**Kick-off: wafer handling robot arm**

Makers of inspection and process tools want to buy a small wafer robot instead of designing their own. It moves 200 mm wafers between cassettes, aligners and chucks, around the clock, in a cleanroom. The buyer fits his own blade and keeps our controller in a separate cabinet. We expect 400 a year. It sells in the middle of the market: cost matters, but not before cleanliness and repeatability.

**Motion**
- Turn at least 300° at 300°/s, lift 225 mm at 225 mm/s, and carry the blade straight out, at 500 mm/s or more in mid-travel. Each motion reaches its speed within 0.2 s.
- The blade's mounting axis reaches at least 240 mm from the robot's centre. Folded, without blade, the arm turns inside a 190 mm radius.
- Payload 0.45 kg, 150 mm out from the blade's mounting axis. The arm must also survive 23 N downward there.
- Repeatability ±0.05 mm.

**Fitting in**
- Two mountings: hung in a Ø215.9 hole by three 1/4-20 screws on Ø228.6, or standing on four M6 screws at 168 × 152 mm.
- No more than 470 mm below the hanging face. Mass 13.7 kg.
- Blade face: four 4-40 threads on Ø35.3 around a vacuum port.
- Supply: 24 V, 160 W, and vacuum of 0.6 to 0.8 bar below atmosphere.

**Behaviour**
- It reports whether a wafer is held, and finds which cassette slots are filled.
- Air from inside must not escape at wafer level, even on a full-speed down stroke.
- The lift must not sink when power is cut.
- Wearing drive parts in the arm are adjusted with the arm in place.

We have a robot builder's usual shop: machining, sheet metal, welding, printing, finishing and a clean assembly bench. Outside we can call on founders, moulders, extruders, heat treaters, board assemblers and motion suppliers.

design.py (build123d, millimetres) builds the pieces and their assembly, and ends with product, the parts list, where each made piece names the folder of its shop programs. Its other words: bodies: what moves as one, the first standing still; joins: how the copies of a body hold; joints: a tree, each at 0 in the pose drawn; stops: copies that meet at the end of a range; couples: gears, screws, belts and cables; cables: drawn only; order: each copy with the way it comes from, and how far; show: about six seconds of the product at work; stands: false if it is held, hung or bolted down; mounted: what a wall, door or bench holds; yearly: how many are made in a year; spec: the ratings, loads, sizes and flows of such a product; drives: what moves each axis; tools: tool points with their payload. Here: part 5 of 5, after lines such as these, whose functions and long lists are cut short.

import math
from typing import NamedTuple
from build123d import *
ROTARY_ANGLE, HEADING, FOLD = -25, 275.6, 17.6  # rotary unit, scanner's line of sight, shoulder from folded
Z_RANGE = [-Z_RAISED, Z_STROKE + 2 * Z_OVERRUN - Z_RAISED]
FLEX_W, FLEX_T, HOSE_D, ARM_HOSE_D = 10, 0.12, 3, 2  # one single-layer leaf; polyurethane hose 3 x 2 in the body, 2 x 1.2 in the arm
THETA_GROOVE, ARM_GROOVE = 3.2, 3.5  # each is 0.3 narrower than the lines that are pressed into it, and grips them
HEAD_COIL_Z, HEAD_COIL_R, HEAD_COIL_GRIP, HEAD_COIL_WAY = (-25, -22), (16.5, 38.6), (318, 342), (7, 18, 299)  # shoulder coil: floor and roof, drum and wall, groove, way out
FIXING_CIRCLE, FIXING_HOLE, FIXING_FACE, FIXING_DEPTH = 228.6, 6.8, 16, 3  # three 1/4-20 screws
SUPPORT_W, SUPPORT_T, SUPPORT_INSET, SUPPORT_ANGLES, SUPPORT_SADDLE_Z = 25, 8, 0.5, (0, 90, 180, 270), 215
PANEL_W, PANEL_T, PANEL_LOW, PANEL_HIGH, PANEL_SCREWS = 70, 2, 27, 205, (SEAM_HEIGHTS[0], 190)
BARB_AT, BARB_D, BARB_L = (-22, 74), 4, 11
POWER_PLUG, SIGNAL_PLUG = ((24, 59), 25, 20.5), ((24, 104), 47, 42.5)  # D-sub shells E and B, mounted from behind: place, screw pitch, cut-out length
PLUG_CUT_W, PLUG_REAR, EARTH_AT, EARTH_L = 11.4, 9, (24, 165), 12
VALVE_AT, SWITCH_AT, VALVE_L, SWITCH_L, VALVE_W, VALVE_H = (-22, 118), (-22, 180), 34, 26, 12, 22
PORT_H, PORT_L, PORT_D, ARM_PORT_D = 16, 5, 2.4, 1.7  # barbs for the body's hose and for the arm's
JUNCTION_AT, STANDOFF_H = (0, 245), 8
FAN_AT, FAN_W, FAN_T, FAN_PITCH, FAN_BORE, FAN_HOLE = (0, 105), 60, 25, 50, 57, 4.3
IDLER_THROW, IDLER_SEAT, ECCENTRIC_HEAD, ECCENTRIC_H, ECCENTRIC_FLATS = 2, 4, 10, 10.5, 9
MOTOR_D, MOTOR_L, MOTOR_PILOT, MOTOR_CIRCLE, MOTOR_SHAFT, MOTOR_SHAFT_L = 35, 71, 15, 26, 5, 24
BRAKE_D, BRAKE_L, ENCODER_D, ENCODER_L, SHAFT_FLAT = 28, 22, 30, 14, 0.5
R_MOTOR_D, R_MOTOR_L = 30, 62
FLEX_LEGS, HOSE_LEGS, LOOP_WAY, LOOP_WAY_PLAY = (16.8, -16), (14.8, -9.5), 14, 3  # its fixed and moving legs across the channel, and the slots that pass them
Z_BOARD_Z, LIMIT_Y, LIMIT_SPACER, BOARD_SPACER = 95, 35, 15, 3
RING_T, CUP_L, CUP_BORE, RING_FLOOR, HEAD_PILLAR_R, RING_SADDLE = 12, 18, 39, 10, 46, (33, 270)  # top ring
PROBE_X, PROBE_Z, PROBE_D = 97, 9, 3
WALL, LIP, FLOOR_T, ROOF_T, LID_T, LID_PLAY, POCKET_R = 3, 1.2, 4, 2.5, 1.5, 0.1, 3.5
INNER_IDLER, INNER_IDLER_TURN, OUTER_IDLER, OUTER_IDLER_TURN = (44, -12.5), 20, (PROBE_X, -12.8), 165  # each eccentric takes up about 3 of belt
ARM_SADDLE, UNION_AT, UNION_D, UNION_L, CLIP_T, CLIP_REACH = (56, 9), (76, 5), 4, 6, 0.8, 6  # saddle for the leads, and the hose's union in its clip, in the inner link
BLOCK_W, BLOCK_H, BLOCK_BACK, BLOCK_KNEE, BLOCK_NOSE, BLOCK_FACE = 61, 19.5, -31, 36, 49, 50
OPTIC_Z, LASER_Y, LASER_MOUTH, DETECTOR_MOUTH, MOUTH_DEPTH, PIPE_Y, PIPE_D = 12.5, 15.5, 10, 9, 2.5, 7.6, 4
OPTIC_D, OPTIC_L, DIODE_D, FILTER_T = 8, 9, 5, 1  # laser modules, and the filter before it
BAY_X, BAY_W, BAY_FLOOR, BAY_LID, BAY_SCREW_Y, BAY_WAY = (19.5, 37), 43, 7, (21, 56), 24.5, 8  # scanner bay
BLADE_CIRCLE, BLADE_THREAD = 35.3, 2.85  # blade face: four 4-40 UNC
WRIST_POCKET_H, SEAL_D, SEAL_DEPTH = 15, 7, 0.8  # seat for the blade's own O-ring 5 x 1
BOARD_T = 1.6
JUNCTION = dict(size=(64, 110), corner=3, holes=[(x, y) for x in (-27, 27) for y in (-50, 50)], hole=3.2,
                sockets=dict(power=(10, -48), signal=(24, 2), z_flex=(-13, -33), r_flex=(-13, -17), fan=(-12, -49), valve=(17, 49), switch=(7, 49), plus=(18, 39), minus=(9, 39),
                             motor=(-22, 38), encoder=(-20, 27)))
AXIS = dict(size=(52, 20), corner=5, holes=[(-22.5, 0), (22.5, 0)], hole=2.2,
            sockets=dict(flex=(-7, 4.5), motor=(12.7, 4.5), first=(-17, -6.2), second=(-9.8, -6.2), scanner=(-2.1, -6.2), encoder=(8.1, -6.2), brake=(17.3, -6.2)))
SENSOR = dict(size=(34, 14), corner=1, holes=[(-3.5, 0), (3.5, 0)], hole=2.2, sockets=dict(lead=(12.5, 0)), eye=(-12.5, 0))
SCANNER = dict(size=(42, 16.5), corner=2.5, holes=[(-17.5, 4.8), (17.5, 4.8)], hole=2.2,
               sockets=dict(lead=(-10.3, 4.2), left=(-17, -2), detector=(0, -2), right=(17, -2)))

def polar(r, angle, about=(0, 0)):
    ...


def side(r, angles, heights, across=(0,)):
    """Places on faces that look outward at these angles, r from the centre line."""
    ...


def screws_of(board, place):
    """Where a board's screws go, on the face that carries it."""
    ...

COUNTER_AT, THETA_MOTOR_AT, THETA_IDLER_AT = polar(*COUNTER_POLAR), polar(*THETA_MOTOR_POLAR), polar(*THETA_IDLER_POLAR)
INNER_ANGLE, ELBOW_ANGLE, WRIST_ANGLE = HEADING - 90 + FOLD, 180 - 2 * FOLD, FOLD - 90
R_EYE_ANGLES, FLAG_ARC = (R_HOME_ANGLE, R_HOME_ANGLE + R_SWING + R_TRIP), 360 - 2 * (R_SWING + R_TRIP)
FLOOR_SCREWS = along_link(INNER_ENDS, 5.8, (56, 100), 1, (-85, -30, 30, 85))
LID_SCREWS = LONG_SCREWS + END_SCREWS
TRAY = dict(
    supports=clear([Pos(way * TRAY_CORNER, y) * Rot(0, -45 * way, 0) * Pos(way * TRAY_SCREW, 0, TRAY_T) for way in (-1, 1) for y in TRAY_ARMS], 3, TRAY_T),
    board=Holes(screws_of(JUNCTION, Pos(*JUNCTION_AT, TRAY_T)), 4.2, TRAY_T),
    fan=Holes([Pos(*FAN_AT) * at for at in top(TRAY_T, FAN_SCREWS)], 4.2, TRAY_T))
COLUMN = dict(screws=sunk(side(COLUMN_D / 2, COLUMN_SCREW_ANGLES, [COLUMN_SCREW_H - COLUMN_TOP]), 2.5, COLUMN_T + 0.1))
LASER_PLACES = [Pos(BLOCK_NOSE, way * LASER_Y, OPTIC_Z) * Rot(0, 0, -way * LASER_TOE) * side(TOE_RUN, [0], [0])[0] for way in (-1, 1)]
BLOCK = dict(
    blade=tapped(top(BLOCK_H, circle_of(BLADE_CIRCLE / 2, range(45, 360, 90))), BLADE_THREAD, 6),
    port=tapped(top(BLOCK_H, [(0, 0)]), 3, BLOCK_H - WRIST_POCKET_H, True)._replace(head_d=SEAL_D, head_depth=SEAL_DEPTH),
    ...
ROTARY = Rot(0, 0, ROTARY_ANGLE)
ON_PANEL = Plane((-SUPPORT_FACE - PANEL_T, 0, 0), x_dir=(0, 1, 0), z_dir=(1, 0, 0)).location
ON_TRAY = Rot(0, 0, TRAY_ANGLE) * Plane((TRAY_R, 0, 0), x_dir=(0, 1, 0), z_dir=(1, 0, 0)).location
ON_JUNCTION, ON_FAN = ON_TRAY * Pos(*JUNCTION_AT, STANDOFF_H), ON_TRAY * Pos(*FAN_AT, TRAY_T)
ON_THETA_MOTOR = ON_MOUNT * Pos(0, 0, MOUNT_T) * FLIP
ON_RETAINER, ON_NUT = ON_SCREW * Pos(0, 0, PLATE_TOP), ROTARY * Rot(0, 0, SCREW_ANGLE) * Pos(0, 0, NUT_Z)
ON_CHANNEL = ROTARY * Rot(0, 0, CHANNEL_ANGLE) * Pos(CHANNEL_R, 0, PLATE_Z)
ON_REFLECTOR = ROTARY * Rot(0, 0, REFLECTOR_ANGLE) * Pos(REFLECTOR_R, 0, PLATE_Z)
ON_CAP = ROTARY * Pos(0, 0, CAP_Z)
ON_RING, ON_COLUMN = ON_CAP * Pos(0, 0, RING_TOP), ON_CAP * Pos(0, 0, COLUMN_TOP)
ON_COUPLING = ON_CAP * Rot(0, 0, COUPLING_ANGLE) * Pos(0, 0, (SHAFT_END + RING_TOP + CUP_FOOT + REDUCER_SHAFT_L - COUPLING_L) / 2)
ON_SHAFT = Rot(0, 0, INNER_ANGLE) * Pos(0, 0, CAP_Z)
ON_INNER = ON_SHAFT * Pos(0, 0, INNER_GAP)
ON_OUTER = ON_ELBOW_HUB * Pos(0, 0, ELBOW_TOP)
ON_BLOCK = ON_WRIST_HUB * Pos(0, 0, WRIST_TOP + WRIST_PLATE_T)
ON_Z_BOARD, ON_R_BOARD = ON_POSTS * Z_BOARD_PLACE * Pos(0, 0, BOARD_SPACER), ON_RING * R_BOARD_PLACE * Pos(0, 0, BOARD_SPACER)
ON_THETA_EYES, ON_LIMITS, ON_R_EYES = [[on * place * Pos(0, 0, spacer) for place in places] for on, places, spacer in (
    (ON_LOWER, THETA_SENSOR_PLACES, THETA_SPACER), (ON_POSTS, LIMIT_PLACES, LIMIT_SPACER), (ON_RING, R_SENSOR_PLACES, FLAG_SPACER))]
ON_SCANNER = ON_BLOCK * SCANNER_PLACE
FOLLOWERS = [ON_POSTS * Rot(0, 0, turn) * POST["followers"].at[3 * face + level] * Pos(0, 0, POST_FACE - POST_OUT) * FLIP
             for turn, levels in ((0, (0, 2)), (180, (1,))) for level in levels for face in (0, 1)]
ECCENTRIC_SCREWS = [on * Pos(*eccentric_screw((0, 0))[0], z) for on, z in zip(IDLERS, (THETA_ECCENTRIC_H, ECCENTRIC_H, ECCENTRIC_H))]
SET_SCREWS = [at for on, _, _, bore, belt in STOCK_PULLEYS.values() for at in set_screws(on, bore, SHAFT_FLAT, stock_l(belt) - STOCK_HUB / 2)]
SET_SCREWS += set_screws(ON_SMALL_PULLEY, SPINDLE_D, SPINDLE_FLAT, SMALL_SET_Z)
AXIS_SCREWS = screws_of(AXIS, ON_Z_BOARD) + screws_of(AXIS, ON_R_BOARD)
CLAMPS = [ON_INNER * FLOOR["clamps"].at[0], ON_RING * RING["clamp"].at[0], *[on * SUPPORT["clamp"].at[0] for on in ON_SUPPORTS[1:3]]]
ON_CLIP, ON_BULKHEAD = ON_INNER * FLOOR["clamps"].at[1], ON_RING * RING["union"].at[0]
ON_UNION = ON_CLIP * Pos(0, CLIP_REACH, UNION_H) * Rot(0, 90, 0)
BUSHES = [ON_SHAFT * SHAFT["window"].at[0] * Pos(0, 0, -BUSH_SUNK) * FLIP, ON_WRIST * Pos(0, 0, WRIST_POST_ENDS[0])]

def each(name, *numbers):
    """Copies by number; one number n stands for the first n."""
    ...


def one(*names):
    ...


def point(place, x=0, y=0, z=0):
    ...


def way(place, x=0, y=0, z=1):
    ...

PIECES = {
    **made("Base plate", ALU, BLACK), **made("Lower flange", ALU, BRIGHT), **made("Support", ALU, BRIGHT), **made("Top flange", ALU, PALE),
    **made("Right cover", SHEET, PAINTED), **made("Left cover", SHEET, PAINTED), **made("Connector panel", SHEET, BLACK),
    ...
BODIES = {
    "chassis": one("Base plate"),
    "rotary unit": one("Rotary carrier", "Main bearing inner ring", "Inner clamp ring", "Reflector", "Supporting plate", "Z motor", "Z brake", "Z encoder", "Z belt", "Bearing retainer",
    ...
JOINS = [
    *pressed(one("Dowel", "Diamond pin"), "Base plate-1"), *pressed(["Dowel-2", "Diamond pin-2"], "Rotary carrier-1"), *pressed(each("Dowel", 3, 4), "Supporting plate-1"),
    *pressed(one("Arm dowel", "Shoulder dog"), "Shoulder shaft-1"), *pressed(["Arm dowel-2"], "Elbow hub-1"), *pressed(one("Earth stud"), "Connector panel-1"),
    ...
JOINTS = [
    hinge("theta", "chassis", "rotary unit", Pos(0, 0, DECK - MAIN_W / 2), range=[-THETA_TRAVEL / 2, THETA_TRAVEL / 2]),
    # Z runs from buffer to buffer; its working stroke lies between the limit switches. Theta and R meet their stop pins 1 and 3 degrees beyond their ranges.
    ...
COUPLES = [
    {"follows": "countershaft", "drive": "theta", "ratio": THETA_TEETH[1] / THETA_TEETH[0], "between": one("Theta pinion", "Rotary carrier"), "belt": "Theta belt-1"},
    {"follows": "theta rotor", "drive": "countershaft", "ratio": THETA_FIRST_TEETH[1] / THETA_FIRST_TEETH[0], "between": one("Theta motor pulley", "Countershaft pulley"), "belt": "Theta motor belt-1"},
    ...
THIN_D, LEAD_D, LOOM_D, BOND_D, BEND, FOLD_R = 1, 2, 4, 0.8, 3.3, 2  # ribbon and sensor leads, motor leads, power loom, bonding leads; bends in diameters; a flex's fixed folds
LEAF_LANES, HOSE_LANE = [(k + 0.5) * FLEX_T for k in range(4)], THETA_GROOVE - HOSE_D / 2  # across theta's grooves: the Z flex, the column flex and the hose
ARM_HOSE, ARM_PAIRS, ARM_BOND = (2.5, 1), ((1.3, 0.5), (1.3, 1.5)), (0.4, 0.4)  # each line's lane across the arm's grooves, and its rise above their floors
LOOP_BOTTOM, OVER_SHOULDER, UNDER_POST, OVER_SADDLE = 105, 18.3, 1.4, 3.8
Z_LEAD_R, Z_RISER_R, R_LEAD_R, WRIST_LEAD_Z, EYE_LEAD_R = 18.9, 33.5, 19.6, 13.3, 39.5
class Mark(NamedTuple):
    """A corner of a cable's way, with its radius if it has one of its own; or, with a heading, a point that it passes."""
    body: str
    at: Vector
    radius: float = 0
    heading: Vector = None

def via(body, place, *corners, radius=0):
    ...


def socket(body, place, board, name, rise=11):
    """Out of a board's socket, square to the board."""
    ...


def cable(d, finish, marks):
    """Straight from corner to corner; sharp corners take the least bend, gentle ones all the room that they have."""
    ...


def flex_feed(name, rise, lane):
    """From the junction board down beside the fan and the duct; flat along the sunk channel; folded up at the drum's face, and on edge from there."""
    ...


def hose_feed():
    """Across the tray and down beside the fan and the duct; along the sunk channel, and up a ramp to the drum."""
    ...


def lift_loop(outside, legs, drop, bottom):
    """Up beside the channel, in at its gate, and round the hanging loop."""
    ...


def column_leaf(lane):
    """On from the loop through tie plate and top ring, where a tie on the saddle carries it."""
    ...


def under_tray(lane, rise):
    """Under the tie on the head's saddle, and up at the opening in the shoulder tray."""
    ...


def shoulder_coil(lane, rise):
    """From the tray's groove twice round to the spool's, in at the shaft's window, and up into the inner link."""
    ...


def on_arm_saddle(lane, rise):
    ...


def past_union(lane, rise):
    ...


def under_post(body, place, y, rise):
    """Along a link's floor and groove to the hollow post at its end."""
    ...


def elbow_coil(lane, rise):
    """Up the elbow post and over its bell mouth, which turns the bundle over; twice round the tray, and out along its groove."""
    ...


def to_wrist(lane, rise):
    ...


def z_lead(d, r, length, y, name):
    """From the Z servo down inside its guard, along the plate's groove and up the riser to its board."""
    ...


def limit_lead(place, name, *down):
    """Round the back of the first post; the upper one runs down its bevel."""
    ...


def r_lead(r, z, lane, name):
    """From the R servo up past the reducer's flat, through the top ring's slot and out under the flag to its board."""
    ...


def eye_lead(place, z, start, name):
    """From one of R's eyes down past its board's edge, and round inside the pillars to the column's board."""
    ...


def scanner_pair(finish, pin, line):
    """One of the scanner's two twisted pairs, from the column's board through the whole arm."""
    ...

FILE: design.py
def lug(body, screw, heading):
    """A ring lug under a screw's head."""
    return [Mark(body, screw.position + Vector(*polar(r, heading), 0.9)) for r in (2.3, 7)]


def bonds():
    """From the column's board to each link in turn, and on to the wrist block."""
    (lane, rise), outer_angle, over_belt = ARM_BOND, INNER_ANGLE + ELBOW_ANGLE, FLOOR_T + ECCENTRIC_H + 0.9
    first = lug("column", AXIS_SCREWS[3] * Pos(0, 0, BOARD_T), ROTARY_ANGLE + 75) + under_tray(*ARM_BOND)[1:] + shoulder_coil(*ARM_BOND)
    first += via("inner link", ON_INNER, (INNER_IDLER[0], 0.2, OVER_SHOULDER + 1.5)) + lug("inner link", ECCENTRIC_SCREWS[1], INNER_ANGLE + 110)[::-1]
    second = lug("inner link", ECCENTRIC_SCREWS[1], INNER_ANGLE + 90) + via("inner link", ON_INNER, (ARM_SADDLE[0] - 10, ARM_SADDLE[1] + 2, over_belt))
    second += on_arm_saddle(*ARM_BOND) + past_union(*ARM_BOND) + elbow_coil(*ARM_BOND) + lug("outer link", ECCENTRIC_SCREWS[2], outer_angle + 175)[::-1]
    third = lug("outer link", ECCENTRIC_SCREWS[2], outer_angle + 130) + via("outer link", ON_OUTER, *[(PROBE_X - 29, lane - 1.6, z) for z in (over_belt, FLOOR_T + 0.5 + rise)])
    third += under_post("outer link", ON_OUTER, lane - 1.6, rise)
    third += via("wrist", ON_BLOCK, (1.6, 2.1, 0), (1.6, 2.1, WRIST_LEAD_Z), (BAY_X[0] + 4, 2.1, WRIST_LEAD_Z))
    third += via("wrist", screws_of(SCANNER, ON_SCANNER)[1], (0, 0, WRIST_LEAD_Z - BAY_FLOOR), (0, 0, BOARD_T + 2))
    return [cable(BOND_D, EARTH, marks) for marks in (first, second, third)]


def arm_hoses():
    """From the bulkhead union to the union in the inner link, and from there to the wrist."""
    (lane, rise), tip = ARM_HOSE, UNION_L / 2 + PORT_L
    first = via("column", ON_BULKHEAD, (0, 0, 1.5 + PORT_L), (0, 0, 5 + PORT_L))
    first += via("column", ON_CAP, (*polar(HEAD_COIL_R[1] - ARM_GROOVE + lane, HEAD_COIL_WAY[2] + 2), HEAD_COIL_Z[0] + rise)) + shoulder_coil(*ARM_HOSE) + on_arm_saddle(*ARM_HOSE)
    first += via("inner link", ON_UNION, (0, 0, -tip - 2), (0, 0, -tip))
    second = via("inner link", ON_UNION, (0, 0, tip), (0, 0, tip + 2)) + elbow_coil(*ARM_HOSE) + to_wrist(*ARM_HOSE) + via("wrist", ON_BLOCK, (0, 0, 0), (0, 0, WRIST_POCKET_H - 6))
    return [cable(ARM_HOSE_D, HOSE, marks) for marks in (first, second)]


def over_support(clamp, lane, name):
    """Under the tie on the rear or the left support, and over the junction board's edge to a socket."""
    z = JUNCTION_AT[1] + JUNCTION["sockets"][name][1]
    return via("chassis", clamp, (20, lane, 5), (SUPPORT_SADDLE_Z - z, lane, 5)) + socket("chassis", ON_JUNCTION, JUNCTION, name, 18)[::-1]


def theta_lead(r, z, lane, name):
    corners = via("chassis", Pos(*THETA_MOTOR_AT, ON_THETA_MOTOR.position.Z + z), (-r, 0, 0), (-r - 14, 0, 0))
    return cable(LEAD_D, "black rubber", corners + over_support(CLAMPS[2], lane, name))


def left_lead(finish, start, lane, name):
    """From an eye on the deck or a part on the panel, past the valve to the left support."""
    return cable(THIN_D, finish, start + via("chassis", ON_PANEL, (VALVE_AT[0] + 8 + lane, start[-1].at.Z + 30, VALVE_H + 9)) + over_support(CLAMPS[3], lane, name))


def from_panel(at, *depths):
    return via("chassis", ON_PANEL, *[(*at, PANEL_T + depth) for depth in depths])


def port(at, length, end):
    return at[0] + 2.5, at[1] + end * (length / 2 + PORT_L), PANEL_T + PORT_H


HOSE, FLEX, EARTH = "#4a8fd0 plastic", "#b8741a plastic", "#8fbf2a plastic"
CABLES = [
    cable(LOOM_D, "black rubber", from_panel(POWER_PLUG[0], PLUG_REAR, PLUG_REAR + 14) + via("chassis", ON_TRAY, (FAN_W / 2 + 5, FAN_AT[1] + FAN_W / 2 + 5, 6))
          + via("chassis", ON_JUNCTION * Pos(*JUNCTION["sockets"]["power"], BOARD_T + LOOM_D / 2), (0, -30, 0), (0, 0, 0))),
    cable(LEAD_D, EARTH, from_panel((POWER_PLUG[0][0] + 3, POWER_PLUG[0][1]), PLUG_REAR, PLUG_REAR + 7)
          + via("chassis", ON_PANEL * Pos(*EARTH_AT, PANEL_T), (3, -35, PLUG_REAR + 7), (0, -16, 1.6), (0, -3.5, 1.6))),
    cable(THIN_D, "grey plastic", from_panel(SIGNAL_PLUG[0], PLUG_REAR, PLUG_REAR + 4.5) + socket("chassis", ON_JUNCTION, JUNCTION, "signal", 16)[::-1]),
    *[cable(THIN_D, finish, via("chassis", ON_FAN, *[(JUNCTION["sockets"]["fan"][0] + pin, y, FAN_T / 2) for y in (FAN_W / 2, FAN_W)])
            + socket("chassis", ON_JUNCTION * Pos(pin, 0), JUNCTION, "fan")[::-1]) for pin, finish in ((-1, "red plastic"), (1, "black plastic"))],
    left_lead("grey plastic", from_panel((VALVE_AT[0] - 3, VALVE_AT[1]), VALVE_H, VALVE_H + 7), 0.8, "valve"),
    cable(THIN_D, "grey plastic", from_panel((SWITCH_AT[0] - 3, SWITCH_AT[1]), VALVE_H, VALVE_H + 9) + over_support(CLAMPS[3], 2.4, "switch")),
    left_lead("grey plastic", socket("chassis", ON_THETA_EYES[0], SENSOR, "lead", 25), -0.8, "plus"),
    left_lead("grey plastic", socket("chassis", ON_THETA_EYES[1], SENSOR, "lead", 25) + via("chassis", Location(), (*polar(72, 215), 85)), -2.4, "minus"),
    theta_lead(MOTOR_D / 2, MOTOR_L - 6, -1.2, "motor"), theta_lead(ENCODER_D / 2, MOTOR_L + 7, 1.2, "encoder"),
    *[cable(FLEX_T, FLEX, flex_feed("z_flex", 14, lane) + socket("rotary unit", ON_Z_BOARD * Pos(lane, 0), AXIS, "flex", 14)[::-1]) for lane in LEAF_LANES[:2]],
    *[cable(FLEX_T, FLEX, column_leaf(lane)) for lane in LEAF_LANES[2:]],
    z_lead(1.6, MOTOR_D / 2, MOTOR_L - 5, 2.6, "motor"), z_lead(1.2, BRAKE_D / 2, MOTOR_L + BRAKE_L - 6, 4.3, "brake"),
    z_lead(THIN_D, ENCODER_D / 2, MOTOR_L + BRAKE_L + ENCODER_L - 2, 5.8, "encoder"),
    limit_lead(ON_LIMITS[0], "first"), limit_lead(ON_LIMITS[1], "second", Z_BOARD_Z + 40),
    r_lead(R_MOTOR_D / 2, 6 - R_MOTOR_L, 1.2, "motor"), r_lead(ENCODER_D / 2, -7 - R_MOTOR_L, -1.2, "encoder"),
    *[eye_lead(*lead) for lead in zip(ON_R_EYES, (12, 13.2), R_EYE_ANGLES, ("first", "second"))],
    scanner_pair("red plastic", -0.6, ARM_PAIRS[0]), scanner_pair("black plastic", 0.6, ARM_PAIRS[1]), *bonds(),
    *[cable(0.8, finish, via("wrist", ON_BLOCK * back, (0, pin, 0)) + via("wrist", ON_SCANNER * Pos(*SCANNER["sockets"][name]), (pin, 0, OPTIC_Z - BAY_FLOOR), (pin, 0, BOARD_T)))
      for back, name, ways in zip([at * Pos(0, 0, -OPTIC_L) for at in BLOCK["lasers"].seats] + side(BAY_X[1] - 1, [0], [OPTIC_Z]), ("left", "right", "detector"), (2, 2, 3))
      for pin, finish in (((1 - ways) / 2, "red plastic"), ((ways - 1) / 2, "black plastic"))],
    cable(HOSE_D, HOSE, via("chassis", ON_PANEL, (*BARB_AT, 7), (*BARB_AT, PANEL_T + PORT_H), (VALVE_AT[0] + 2.5, BARB_AT[1] + 18, PANEL_T + PORT_H), port(VALVE_AT, VALVE_L, -1))),
    cable(HOSE_D, HOSE, via("chassis", ON_PANEL, port(VALVE_AT, VALVE_L, 1), port(SWITCH_AT, SWITCH_L, -1))),
    cable(HOSE_D, HOSE, via("chassis", ON_PANEL * Pos(*port(SWITCH_AT, SWITCH_L, 1)), (0, 0, 0), (0, 12, 0), (34, 12, 0)) + hose_feed()
          + lift_loop(35, HOSE_LEGS, 8, LOOP_BOTTOM + 4) + via("column", ON_BULKHEAD, (0, 0, -RING_T - PORT_L))),
    *arm_hoses(),
]

ABOVE, BELOW = [0, 0, 1], [0, 0, -1]


def put(names, source=ABOVE):
    return {"put": [names] if isinstance(names, str) else names, "from": source, "travel": 620 if abs(source[2]) > 0.5 else 220}


def group(name, first, *steps_):
    return {"group": name, "steps": [{"put": [first] if isinstance(first, str) else first}, *steps_]}


def each_way(name, places, on=Location(), first=1):
    """Screws that go in from different sides."""
    return [put(f"{name}-{n}", way(on * at)) for n, at in enumerate(places, first)]


def bearing(size, n):
    return [f"{size} inner ring-{n}", f"{size} outer ring-{n}"]


def wound(belt):
    # An endless belt: it is hung on slack, in the open, before its idler or motor draws it tight
    return {"put": one(belt), "in_place": "wound"}


def set_in(n):
    """The two set screws of a pulley."""
    return [put(f"Set screw-{k}", way(SET_SCREWS[k - 1])) for k in (2 * n - 1, 2 * n)]


def support_steps(n):
    return [group(f"support {n}", f"Support-{n}", *[put(f"{name}-{n + 1}", way(CLAMPS[n])) for name in ("Cable clamp", "Clamp screw")]), put(f"@support {n}")]


def idler_steps(eccentric_, *numbers):
    return [group(f"idler {numbers[-1]}", eccentric_, *[put(bearing(688, n), BELOW) for n in numbers]), put(f"@idler {numbers[-1]}")]


def follower_steps(*numbers):
    return [step for n in numbers for step in (put([f"Follower stud-{n}", f"Follower roller-{n}"], way(FOLLOWERS[n - 1])), put(f"Thin nut-{n}", way(FOLLOWERS[n - 1], z=-1)))]


def hub_group(name, n, spacer, *more):
    return group(name, f"{name.capitalize()}-1", put(bearing(71801, n), BELOW), put(one(spacer)), put(bearing(71801, n + 1)), *more)


def close_by(step, travel=40):
    return {**step, "travel": travel}


INWARD, OUTWARD, BOARD_WAY, AHEAD, TRAY_WAY = way(ON_PANEL), way(ON_PANEL, z=-1), way(ON_Z_BOARD), way(ON_BLOCK, 1, 0, 0), way(ON_TRAY)
NUT_WAY, CHANNEL_WAY, REFLECTOR_WAY = [way(on, 1, 0, 0) for on in (ON_NUT, ON_CHANNEL, ON_REFLECTOR)]
ORDER = [
    {"put": one("Lower flange")}, put(["Support-1", "Support-4"]), *support_steps(2), *support_steps(3), put(each("Support screw", 8), BELOW),
    group("carrier", "Rotary carrier-1", put(["Dowel-2", "Diamond pin-2"]), put(one("Main bearing inner ring", "Main bearing outer ring"), BELOW), put("Inner clamp ring-1", BELOW),
          put(each("Clamp ring screw", 9, 14), BELOW), put("Dog screw-1", BELOW)),
    put("@carrier"), put("Outer clamp ring-1"), put(each("Clamp ring screw", 8)),
    put(each("Theta spacer", 4)), put(each("Sensor board", 2)), put(each("Theta sensor screw", 4)),

    group("guide tube", "Guide tube-1", put("Nut bracket-1", NUT_WAY), put(each("Bracket screw", 2), NUT_WAY)),
    group("first post", "Follower post-1", *follower_steps(1, 2, 3, 4), put(each("Short spacer", 2), BOARD_WAY), put("Axis board-1", BOARD_WAY), put(each("Axis board screw", 2), BOARD_WAY)),
    group("second post", "Follower post-2", *follower_steps(5, 6)),
    group("tie plate", "Tie plate-1", put(bearing(686, 3), BELOW), put("Upper buffer-1", BELOW)),
    group("lift", "Supporting plate-1", put(each("Dowel", 3, 4)), put(bearing(708, 1)), put(bearing(708, 2)), put("Bearing retainer-1"), put(each("Retainer screw", 2)),
          put(one("Z motor", "Z rotor", "Z brake", "Z encoder")), put("Motor guard-1"),
          put("@first post"), put("@second post"), put(each("Post screw", 4), BELOW), put("@guide tube"),
          put(each("Long spacer", 4), way(ROTARY, 0, 1, 0)), put(each("Sensor board", 3, 4), way(ROTARY, 0, 1, 0)), put(each("Limit screw", 4), way(ON_LIMITS[0])),
          put("Lower buffer-1", NUT_WAY), put(one("Ball screw", "Ball nut")), put(each("Ball nut screw", 2)),
          put("Screw collar-1", BELOW), put("Screw pulley-1", BELOW), put("Screw nut-1", BELOW), *set_in(5),
          # The Z belt is hung slack on the screw's pulley, and the motor's pulley, with its one flange, slides up into it. It is changed the same way, with pan and cup off.
          wound("Z belt"), put("Z motor pulley-1", BELOW), *set_in(4), put(each("Z motor screw", 4), BELOW),
          put("@tie plate"), put(each("Tie screw", 4)), put("Cable channel-1", CHANNEL_WAY), put(each("Channel screw", 4), CHANNEL_WAY),
          put("Reflector-1", REFLECTOR_WAY), put(each("Reflector screw", 2), REFLECTOR_WAY)),
    put("@lift"), put(each("Plate screw", 4)),

    # Both theta belts go on over the lift and the countershaft's free end, before the motor plate.
    # The idler is locked through the plate's notch, the motor by the two screws of its mount.
    group("countershaft", "Countershaft-1", put("Theta pinion-1", BELOW), *set_in(1), put("Countershaft pulley-1"), *set_in(2), put(bearing(686, 1), BELOW), put(bearing(686, 2))),
    *idler_steps("Theta eccentric-1", 4, 1), put("@countershaft"), wound("Theta belt"), wound("Theta motor belt"), put(each("Pillar", 3)),
    {"put": one("Theta motor plate"), "path": [[0, 0, 15], [220, 0, 0]]}, put(each("Pillar screw", 3)), put("Theta eccentric screw-1"),
    group("theta motor", one("Theta motor", "Theta rotor", "Theta encoder"), put("Theta motor mount-1", BELOW), put(each("Theta motor screw", 4), BELOW), put("Theta motor pulley-1", BELOW), *set_in(3)),
    put("@theta motor"), put(each("Mount screw", 2)),
    put("Top flange-1"), put(each("Support screw", 9, 16)),

    group("tray", "Board tray-1", put(each("Standoff", 4) + each("Fan nut", 4), way(ON_TRAY, z=-1)), put(one("Junction board", "Fan"), TRAY_WAY),
          put("Fan duct-1", TRAY_WAY), put(each("Junction screw", 4) + each("Fan screw", 4), TRAY_WAY), put("Duct seal-1", TRAY_WAY)),
    put("@tray", TRAY_WAY), *each_way("Tray screw", TRAY["supports"].at, ON_TRAY),
    group("panel", "Connector panel-1", put(one("Earth stud", "Vacuum inlet"), OUTWARD), put(one("Power connector", "Signal connector", "Vacuum valve", "Vacuum switch", "Earth nut"), INWARD),
          put(each("Jack screw", 4) + each("Valve screw", 4) + each("Window sill", 2), OUTWARD)),
    put("@panel", OUTWARD), put(each("Panel screw", 4), OUTWARD),
    # The lines are pressed into the grooves of cup and spool; three turns of the pan wind the coil in as it is lifted into place.
    put("Coil cup-1", BELOW), put(each("Leg screw", 3), BELOW),
    group("pan", "Coil pan-1", put(one("Stop pin", "Coil spool")), put(one("Stop pad") + each("Spool screw", 4))), put("@pan", BELOW), put(each("Pan screw", 4), BELOW),
    group("base", "Base plate-1", put(one("Dowel", "Diamond pin"))), put("@base", BELOW), put(each("Base screw", 4), BELOW),

    group("head", "Top ring-1", put(one("R reducer", "Flexspline", "Wave generator", "R motor", "R rotor", "R encoder"), BELOW), put(each("Reducer screw", 4)),
          put("Coupling-1"), put("Coupling screw-1", way(ON_COUPLING, 1, 0, 0)),
          put(["Cable clamp-2", "Bulkhead union-1"] + each("Short spacer", 3, 4)), put(["Clamp screw-2", "Axis board-2"]), put(each("Axis board screw", 3, 4))),
    put("@head"), put(each("Tube screw", 4)), put(each("Flag spacer", 4) + each("Pillar", 4, 7)), put(each("Sensor board", 5, 6)), put(each("Limit screw", 5, 8)),
    # The shoulder's bearings are pressed on the bench. Its shaft then slips into the open coupling, which is clamped last.
    group("shoulder shaft", "Shoulder shaft-1", put(bearing(71805, 1)), put("Shoulder spacer-1")),
    group("shoulder", "Shoulder pulley-1", put("@shoulder shaft", BELOW), put(bearing(71805, 2)), put("Arm dowel-1"), put(each("Stop pin", 2, 3), BELOW), put(each("Stop pad", 2, 3), BELOW),
          put("Shoulder dog-1", way(ON_SHAFT, 1, 0, 0)), put("Cable bush-1", way(BUSHES[0], z=-1)), put("Shoulder spool-1", BELOW),
          put("Shoulder tray-1", BELOW), put(each("Leg screw", 4, 6), BELOW), put("Home flag-1", BELOW), put(each("Flag screw", 2), BELOW)),
    put("@shoulder"), put(each("Pillar screw", 4, 7)), put("Coupling screw-2", way(ON_COUPLING, 1, 0, 0)),
    put("Column cover-1"), *each_way("Column screw", COLUMN["screws"].at, ON_COLUMN), put("Column cap-1"), put(each("Pulley screw", 4)),

    # The inner link's floor lies on a feeler strip on the cap while its belt is laid on and timed in full view; the housing then closes over it.
    hub_group("elbow hub", 1, "Elbow spacer", put("Arm dowel-2")),
    group("union", "Union clip-1", put("Hose union-1", way(ON_UNION))),
    group("inner floor", "Inner link floor-1", put("Elbow post-1"), put(each("Elbow post screw", 3), BELOW), put("@elbow hub"), put(one("Lock nut", "Elbow bush")),
          put("Cable clamp-1"), put("@union"), put(["Clamp screw-1", "Clamp screw-5"])),
    put("@inner floor"), wound("Inner belt"), *idler_steps("Eccentric-1", 2), put("Eccentric screw-1"), put("Inner link-1"), close_by(put(each("Floor screw", len(FLOOR_SCREWS)), BELOW)),
    put(each("Shoulder screw", 4) + each("Blanking plug", 2)), put("Elbow pulley-1"), *set_in(6),
    hub_group("wrist hub", 3, "Wrist spacer"),
    group("wrist post", "Wrist post-1", put("Cable bush-2", BELOW), put("Post bush-1")),
    group("outer link", "Outer link-1", put("@wrist post"), put(each("Wrist post screw", 4)), put("@wrist hub"), put("Lock nut-2")),
    put("@outer link"), put(each("Elbow screw", 3)), wound("Outer belt"), *idler_steps("Eccentric-2", 3), put("Eccentric screw-2"), put("Elbow tray-1"),
    put("Wrist end cover-1"), put("Outer link cover-1"), put(each("Cover screw", len(LID_SCREWS))),
    group("wrist block", "Wrist block-1", put("Wrist fitting-1", BELOW), {"put": one("Detector"), "path": [[-9 * v for v in AHEAD], [0, 0, 30]]},
          {"put": one("Scanner board"), "path": [[-0.5 * v for v in AHEAD], [0, 0, 30]]}, put(each("Board screw", 2)),
          *each_way("Laser", LASER_PLACES, ON_BLOCK), put(each("Light pipe", 2) + one("Filter"), AHEAD), put("Scanner lid-1"), put(each("Lid screw", 2))),
    put("Wrist plate-1"), put("@wrist block"), put(each("Wrist screw", 3)),
    put("Right cover-1", [1, 0, 0]), put("Left cover-1", [-1, 0, 0]), put(each("Seam screw", 4), [0, 1, 0]), put(each("Seam screw", 5, 8), [0, -1, 0]),
]

WAFER_AT = point(ON_BLOCK, x=-150, z=BLOCK_H)  # the middle of a 200 mm wafer on the user's blade
product = {
    "name": "Wafer handling robot",
    "yearly": 400,
    "pieces": PIECES,
    "bodies": BODIES,
    "joins": JOINS,
    "joints": JOINTS,
    "stops": [{"joint": "Z", "at": Z_RANGE[0], "between": one("Nut bracket", "Lower buffer")}, {"joint": "Z", "at": Z_RANGE[1], "between": one("Ball nut", "Upper buffer")}],
    "couples": COUPLES,
    # 0.125 N m x 25 through two belts at 96%; 0.125 N m x 1.5 on a 5 mm lead at 85%; 0.06 N m x 50 at 70%; peaks at twice the rated current
    "drives": [{"joint": "theta", "by": one("Theta motor", "Theta rotor"), "rated": 3, "peak": 6, "speed": 360},
               {"joint": "Z", "by": one("Z motor", "Z rotor"), "rated": 200, "peak": 400, "speed": 254, "brake": True},
               {"joint": "R", "by": one("R motor", "R rotor"), "rated": 2, "peak": 4, "speed": 264}],  # near full reach; 131 in mid-travel
    "tools": [{"on": "Wrist block-1", "at": WAFER_AT, "payload_kg": 0.45}],
    # Rails, all from the controller in its own cabinet:
    #   motor power, 24 V PWM, a pair each for theta and Z (3 A, 6 A peak) and R (1.5 A, 3 A peak), and 24 V 0.6 A for brake, valve and fan: power connector, power loom
    #   5 V 0.6 A for encoders (RS-422 pairs), sensors and scanner: signal connector, ribbon
    #   earth: the power connector's ninth pin, to the panel's stud and by the loom to the junction board; two ways of each flex and the boards' plated screw holes
    #   bond rotary unit and column, and three leads with ring lugs bond inner link, outer link and wrist block
    # Theta motor, theta encoder, both theta eyes, fan, valve (its switch on the junction board) and vacuum switch: a lead each to the junction board.
    # Z motor, encoder, brake (its switch and zener clamp on the junction board) and both limit sensors: a lead each to the first axis board, then the Z flex.
    # R motor, encoder, home and limit eyes and the scanner with its lasers and detector: a lead each to the second axis board, then the column flex.
    # An eye reads as tripped when its lamp or lead fails. While either theta eye is covered, the controller holds theta to 90 degrees a second.
    # The controller's stop button opens the motor power, shorts each motor through a resistor and drops the brake; the valve stays on, so the wafer stays held.
    # A flex is two loose single-layer leaves, 10 wide and 0.12 thick, with 35 um rolled copper on the neutral plane: one for motor, 24 V and earth (2.2 of copper a motor pole), one for
    #   the signals. The rolling loop bends them on R16.4, 137 thicknesses, which strains the copper 0.11%; the theta coil bends them on R14 or more.
    # Vacuum comes through the inlet's orifice, the valve and the switch: it falls away at the switch while the blade is bare, and builds up once a wafer shuts the port.
    # The hose is in lengths: to the bulkhead union in the top ring, on to the union under the inner link's second plug, and from there to the wrist.
    # On a full-speed down stroke the column displaces 2.6 l/s, and the ducted fan draws 5 l/s through its 1780 mm2 of vents, against the flange's gap and 200 mm2 of leaks:
    #   air still flows in at the flange, and leaves low down.
    "cables": CABLES,
    "order": ORDER,
    "show": [{"move": {"Z": -20, "theta": -60}, "seconds": 0.8}, {"move": {"R": -85}, "seconds": 0.9}, {"move": {"Z": -5}, "seconds": 0.3}, {"move": {"R": 0}, "seconds": 0.9},
             {"move": {"theta": 120, "Z": 200}, "seconds": 1.1}, {"move": {"R": -85}, "seconds": 0.9}, {"move": {"Z": 185}, "seconds": 0.3}, {"move": {"R": 0}, "seconds": 0.9},
             {"move": {"theta": 0, "Z": 0}, "seconds": 0.9}],
    "stands": False,
    "mounted": one("Base plate"),
    "spec": {"grams": 13700, "volts": 24, "watts": 160, "mates": [["Top flange-1", f"PCD {FIXING_CIRCLE}"], ["Wrist block-1", f"PCD {BLADE_CIRCLE}"]],
             "loads": [{"on": "Wrist block-1", "newtons": 23, "way": BELOW, "at": WAFER_AT}],
             "flows": [{"of": "air", "bar": -0.8, "in": point(ON_BLOCK, z=BLOCK_H - 1.2), "out": point(ON_BLOCK, z=WRIST_POCKET_H - 5.5), "bore": 1}]},
}
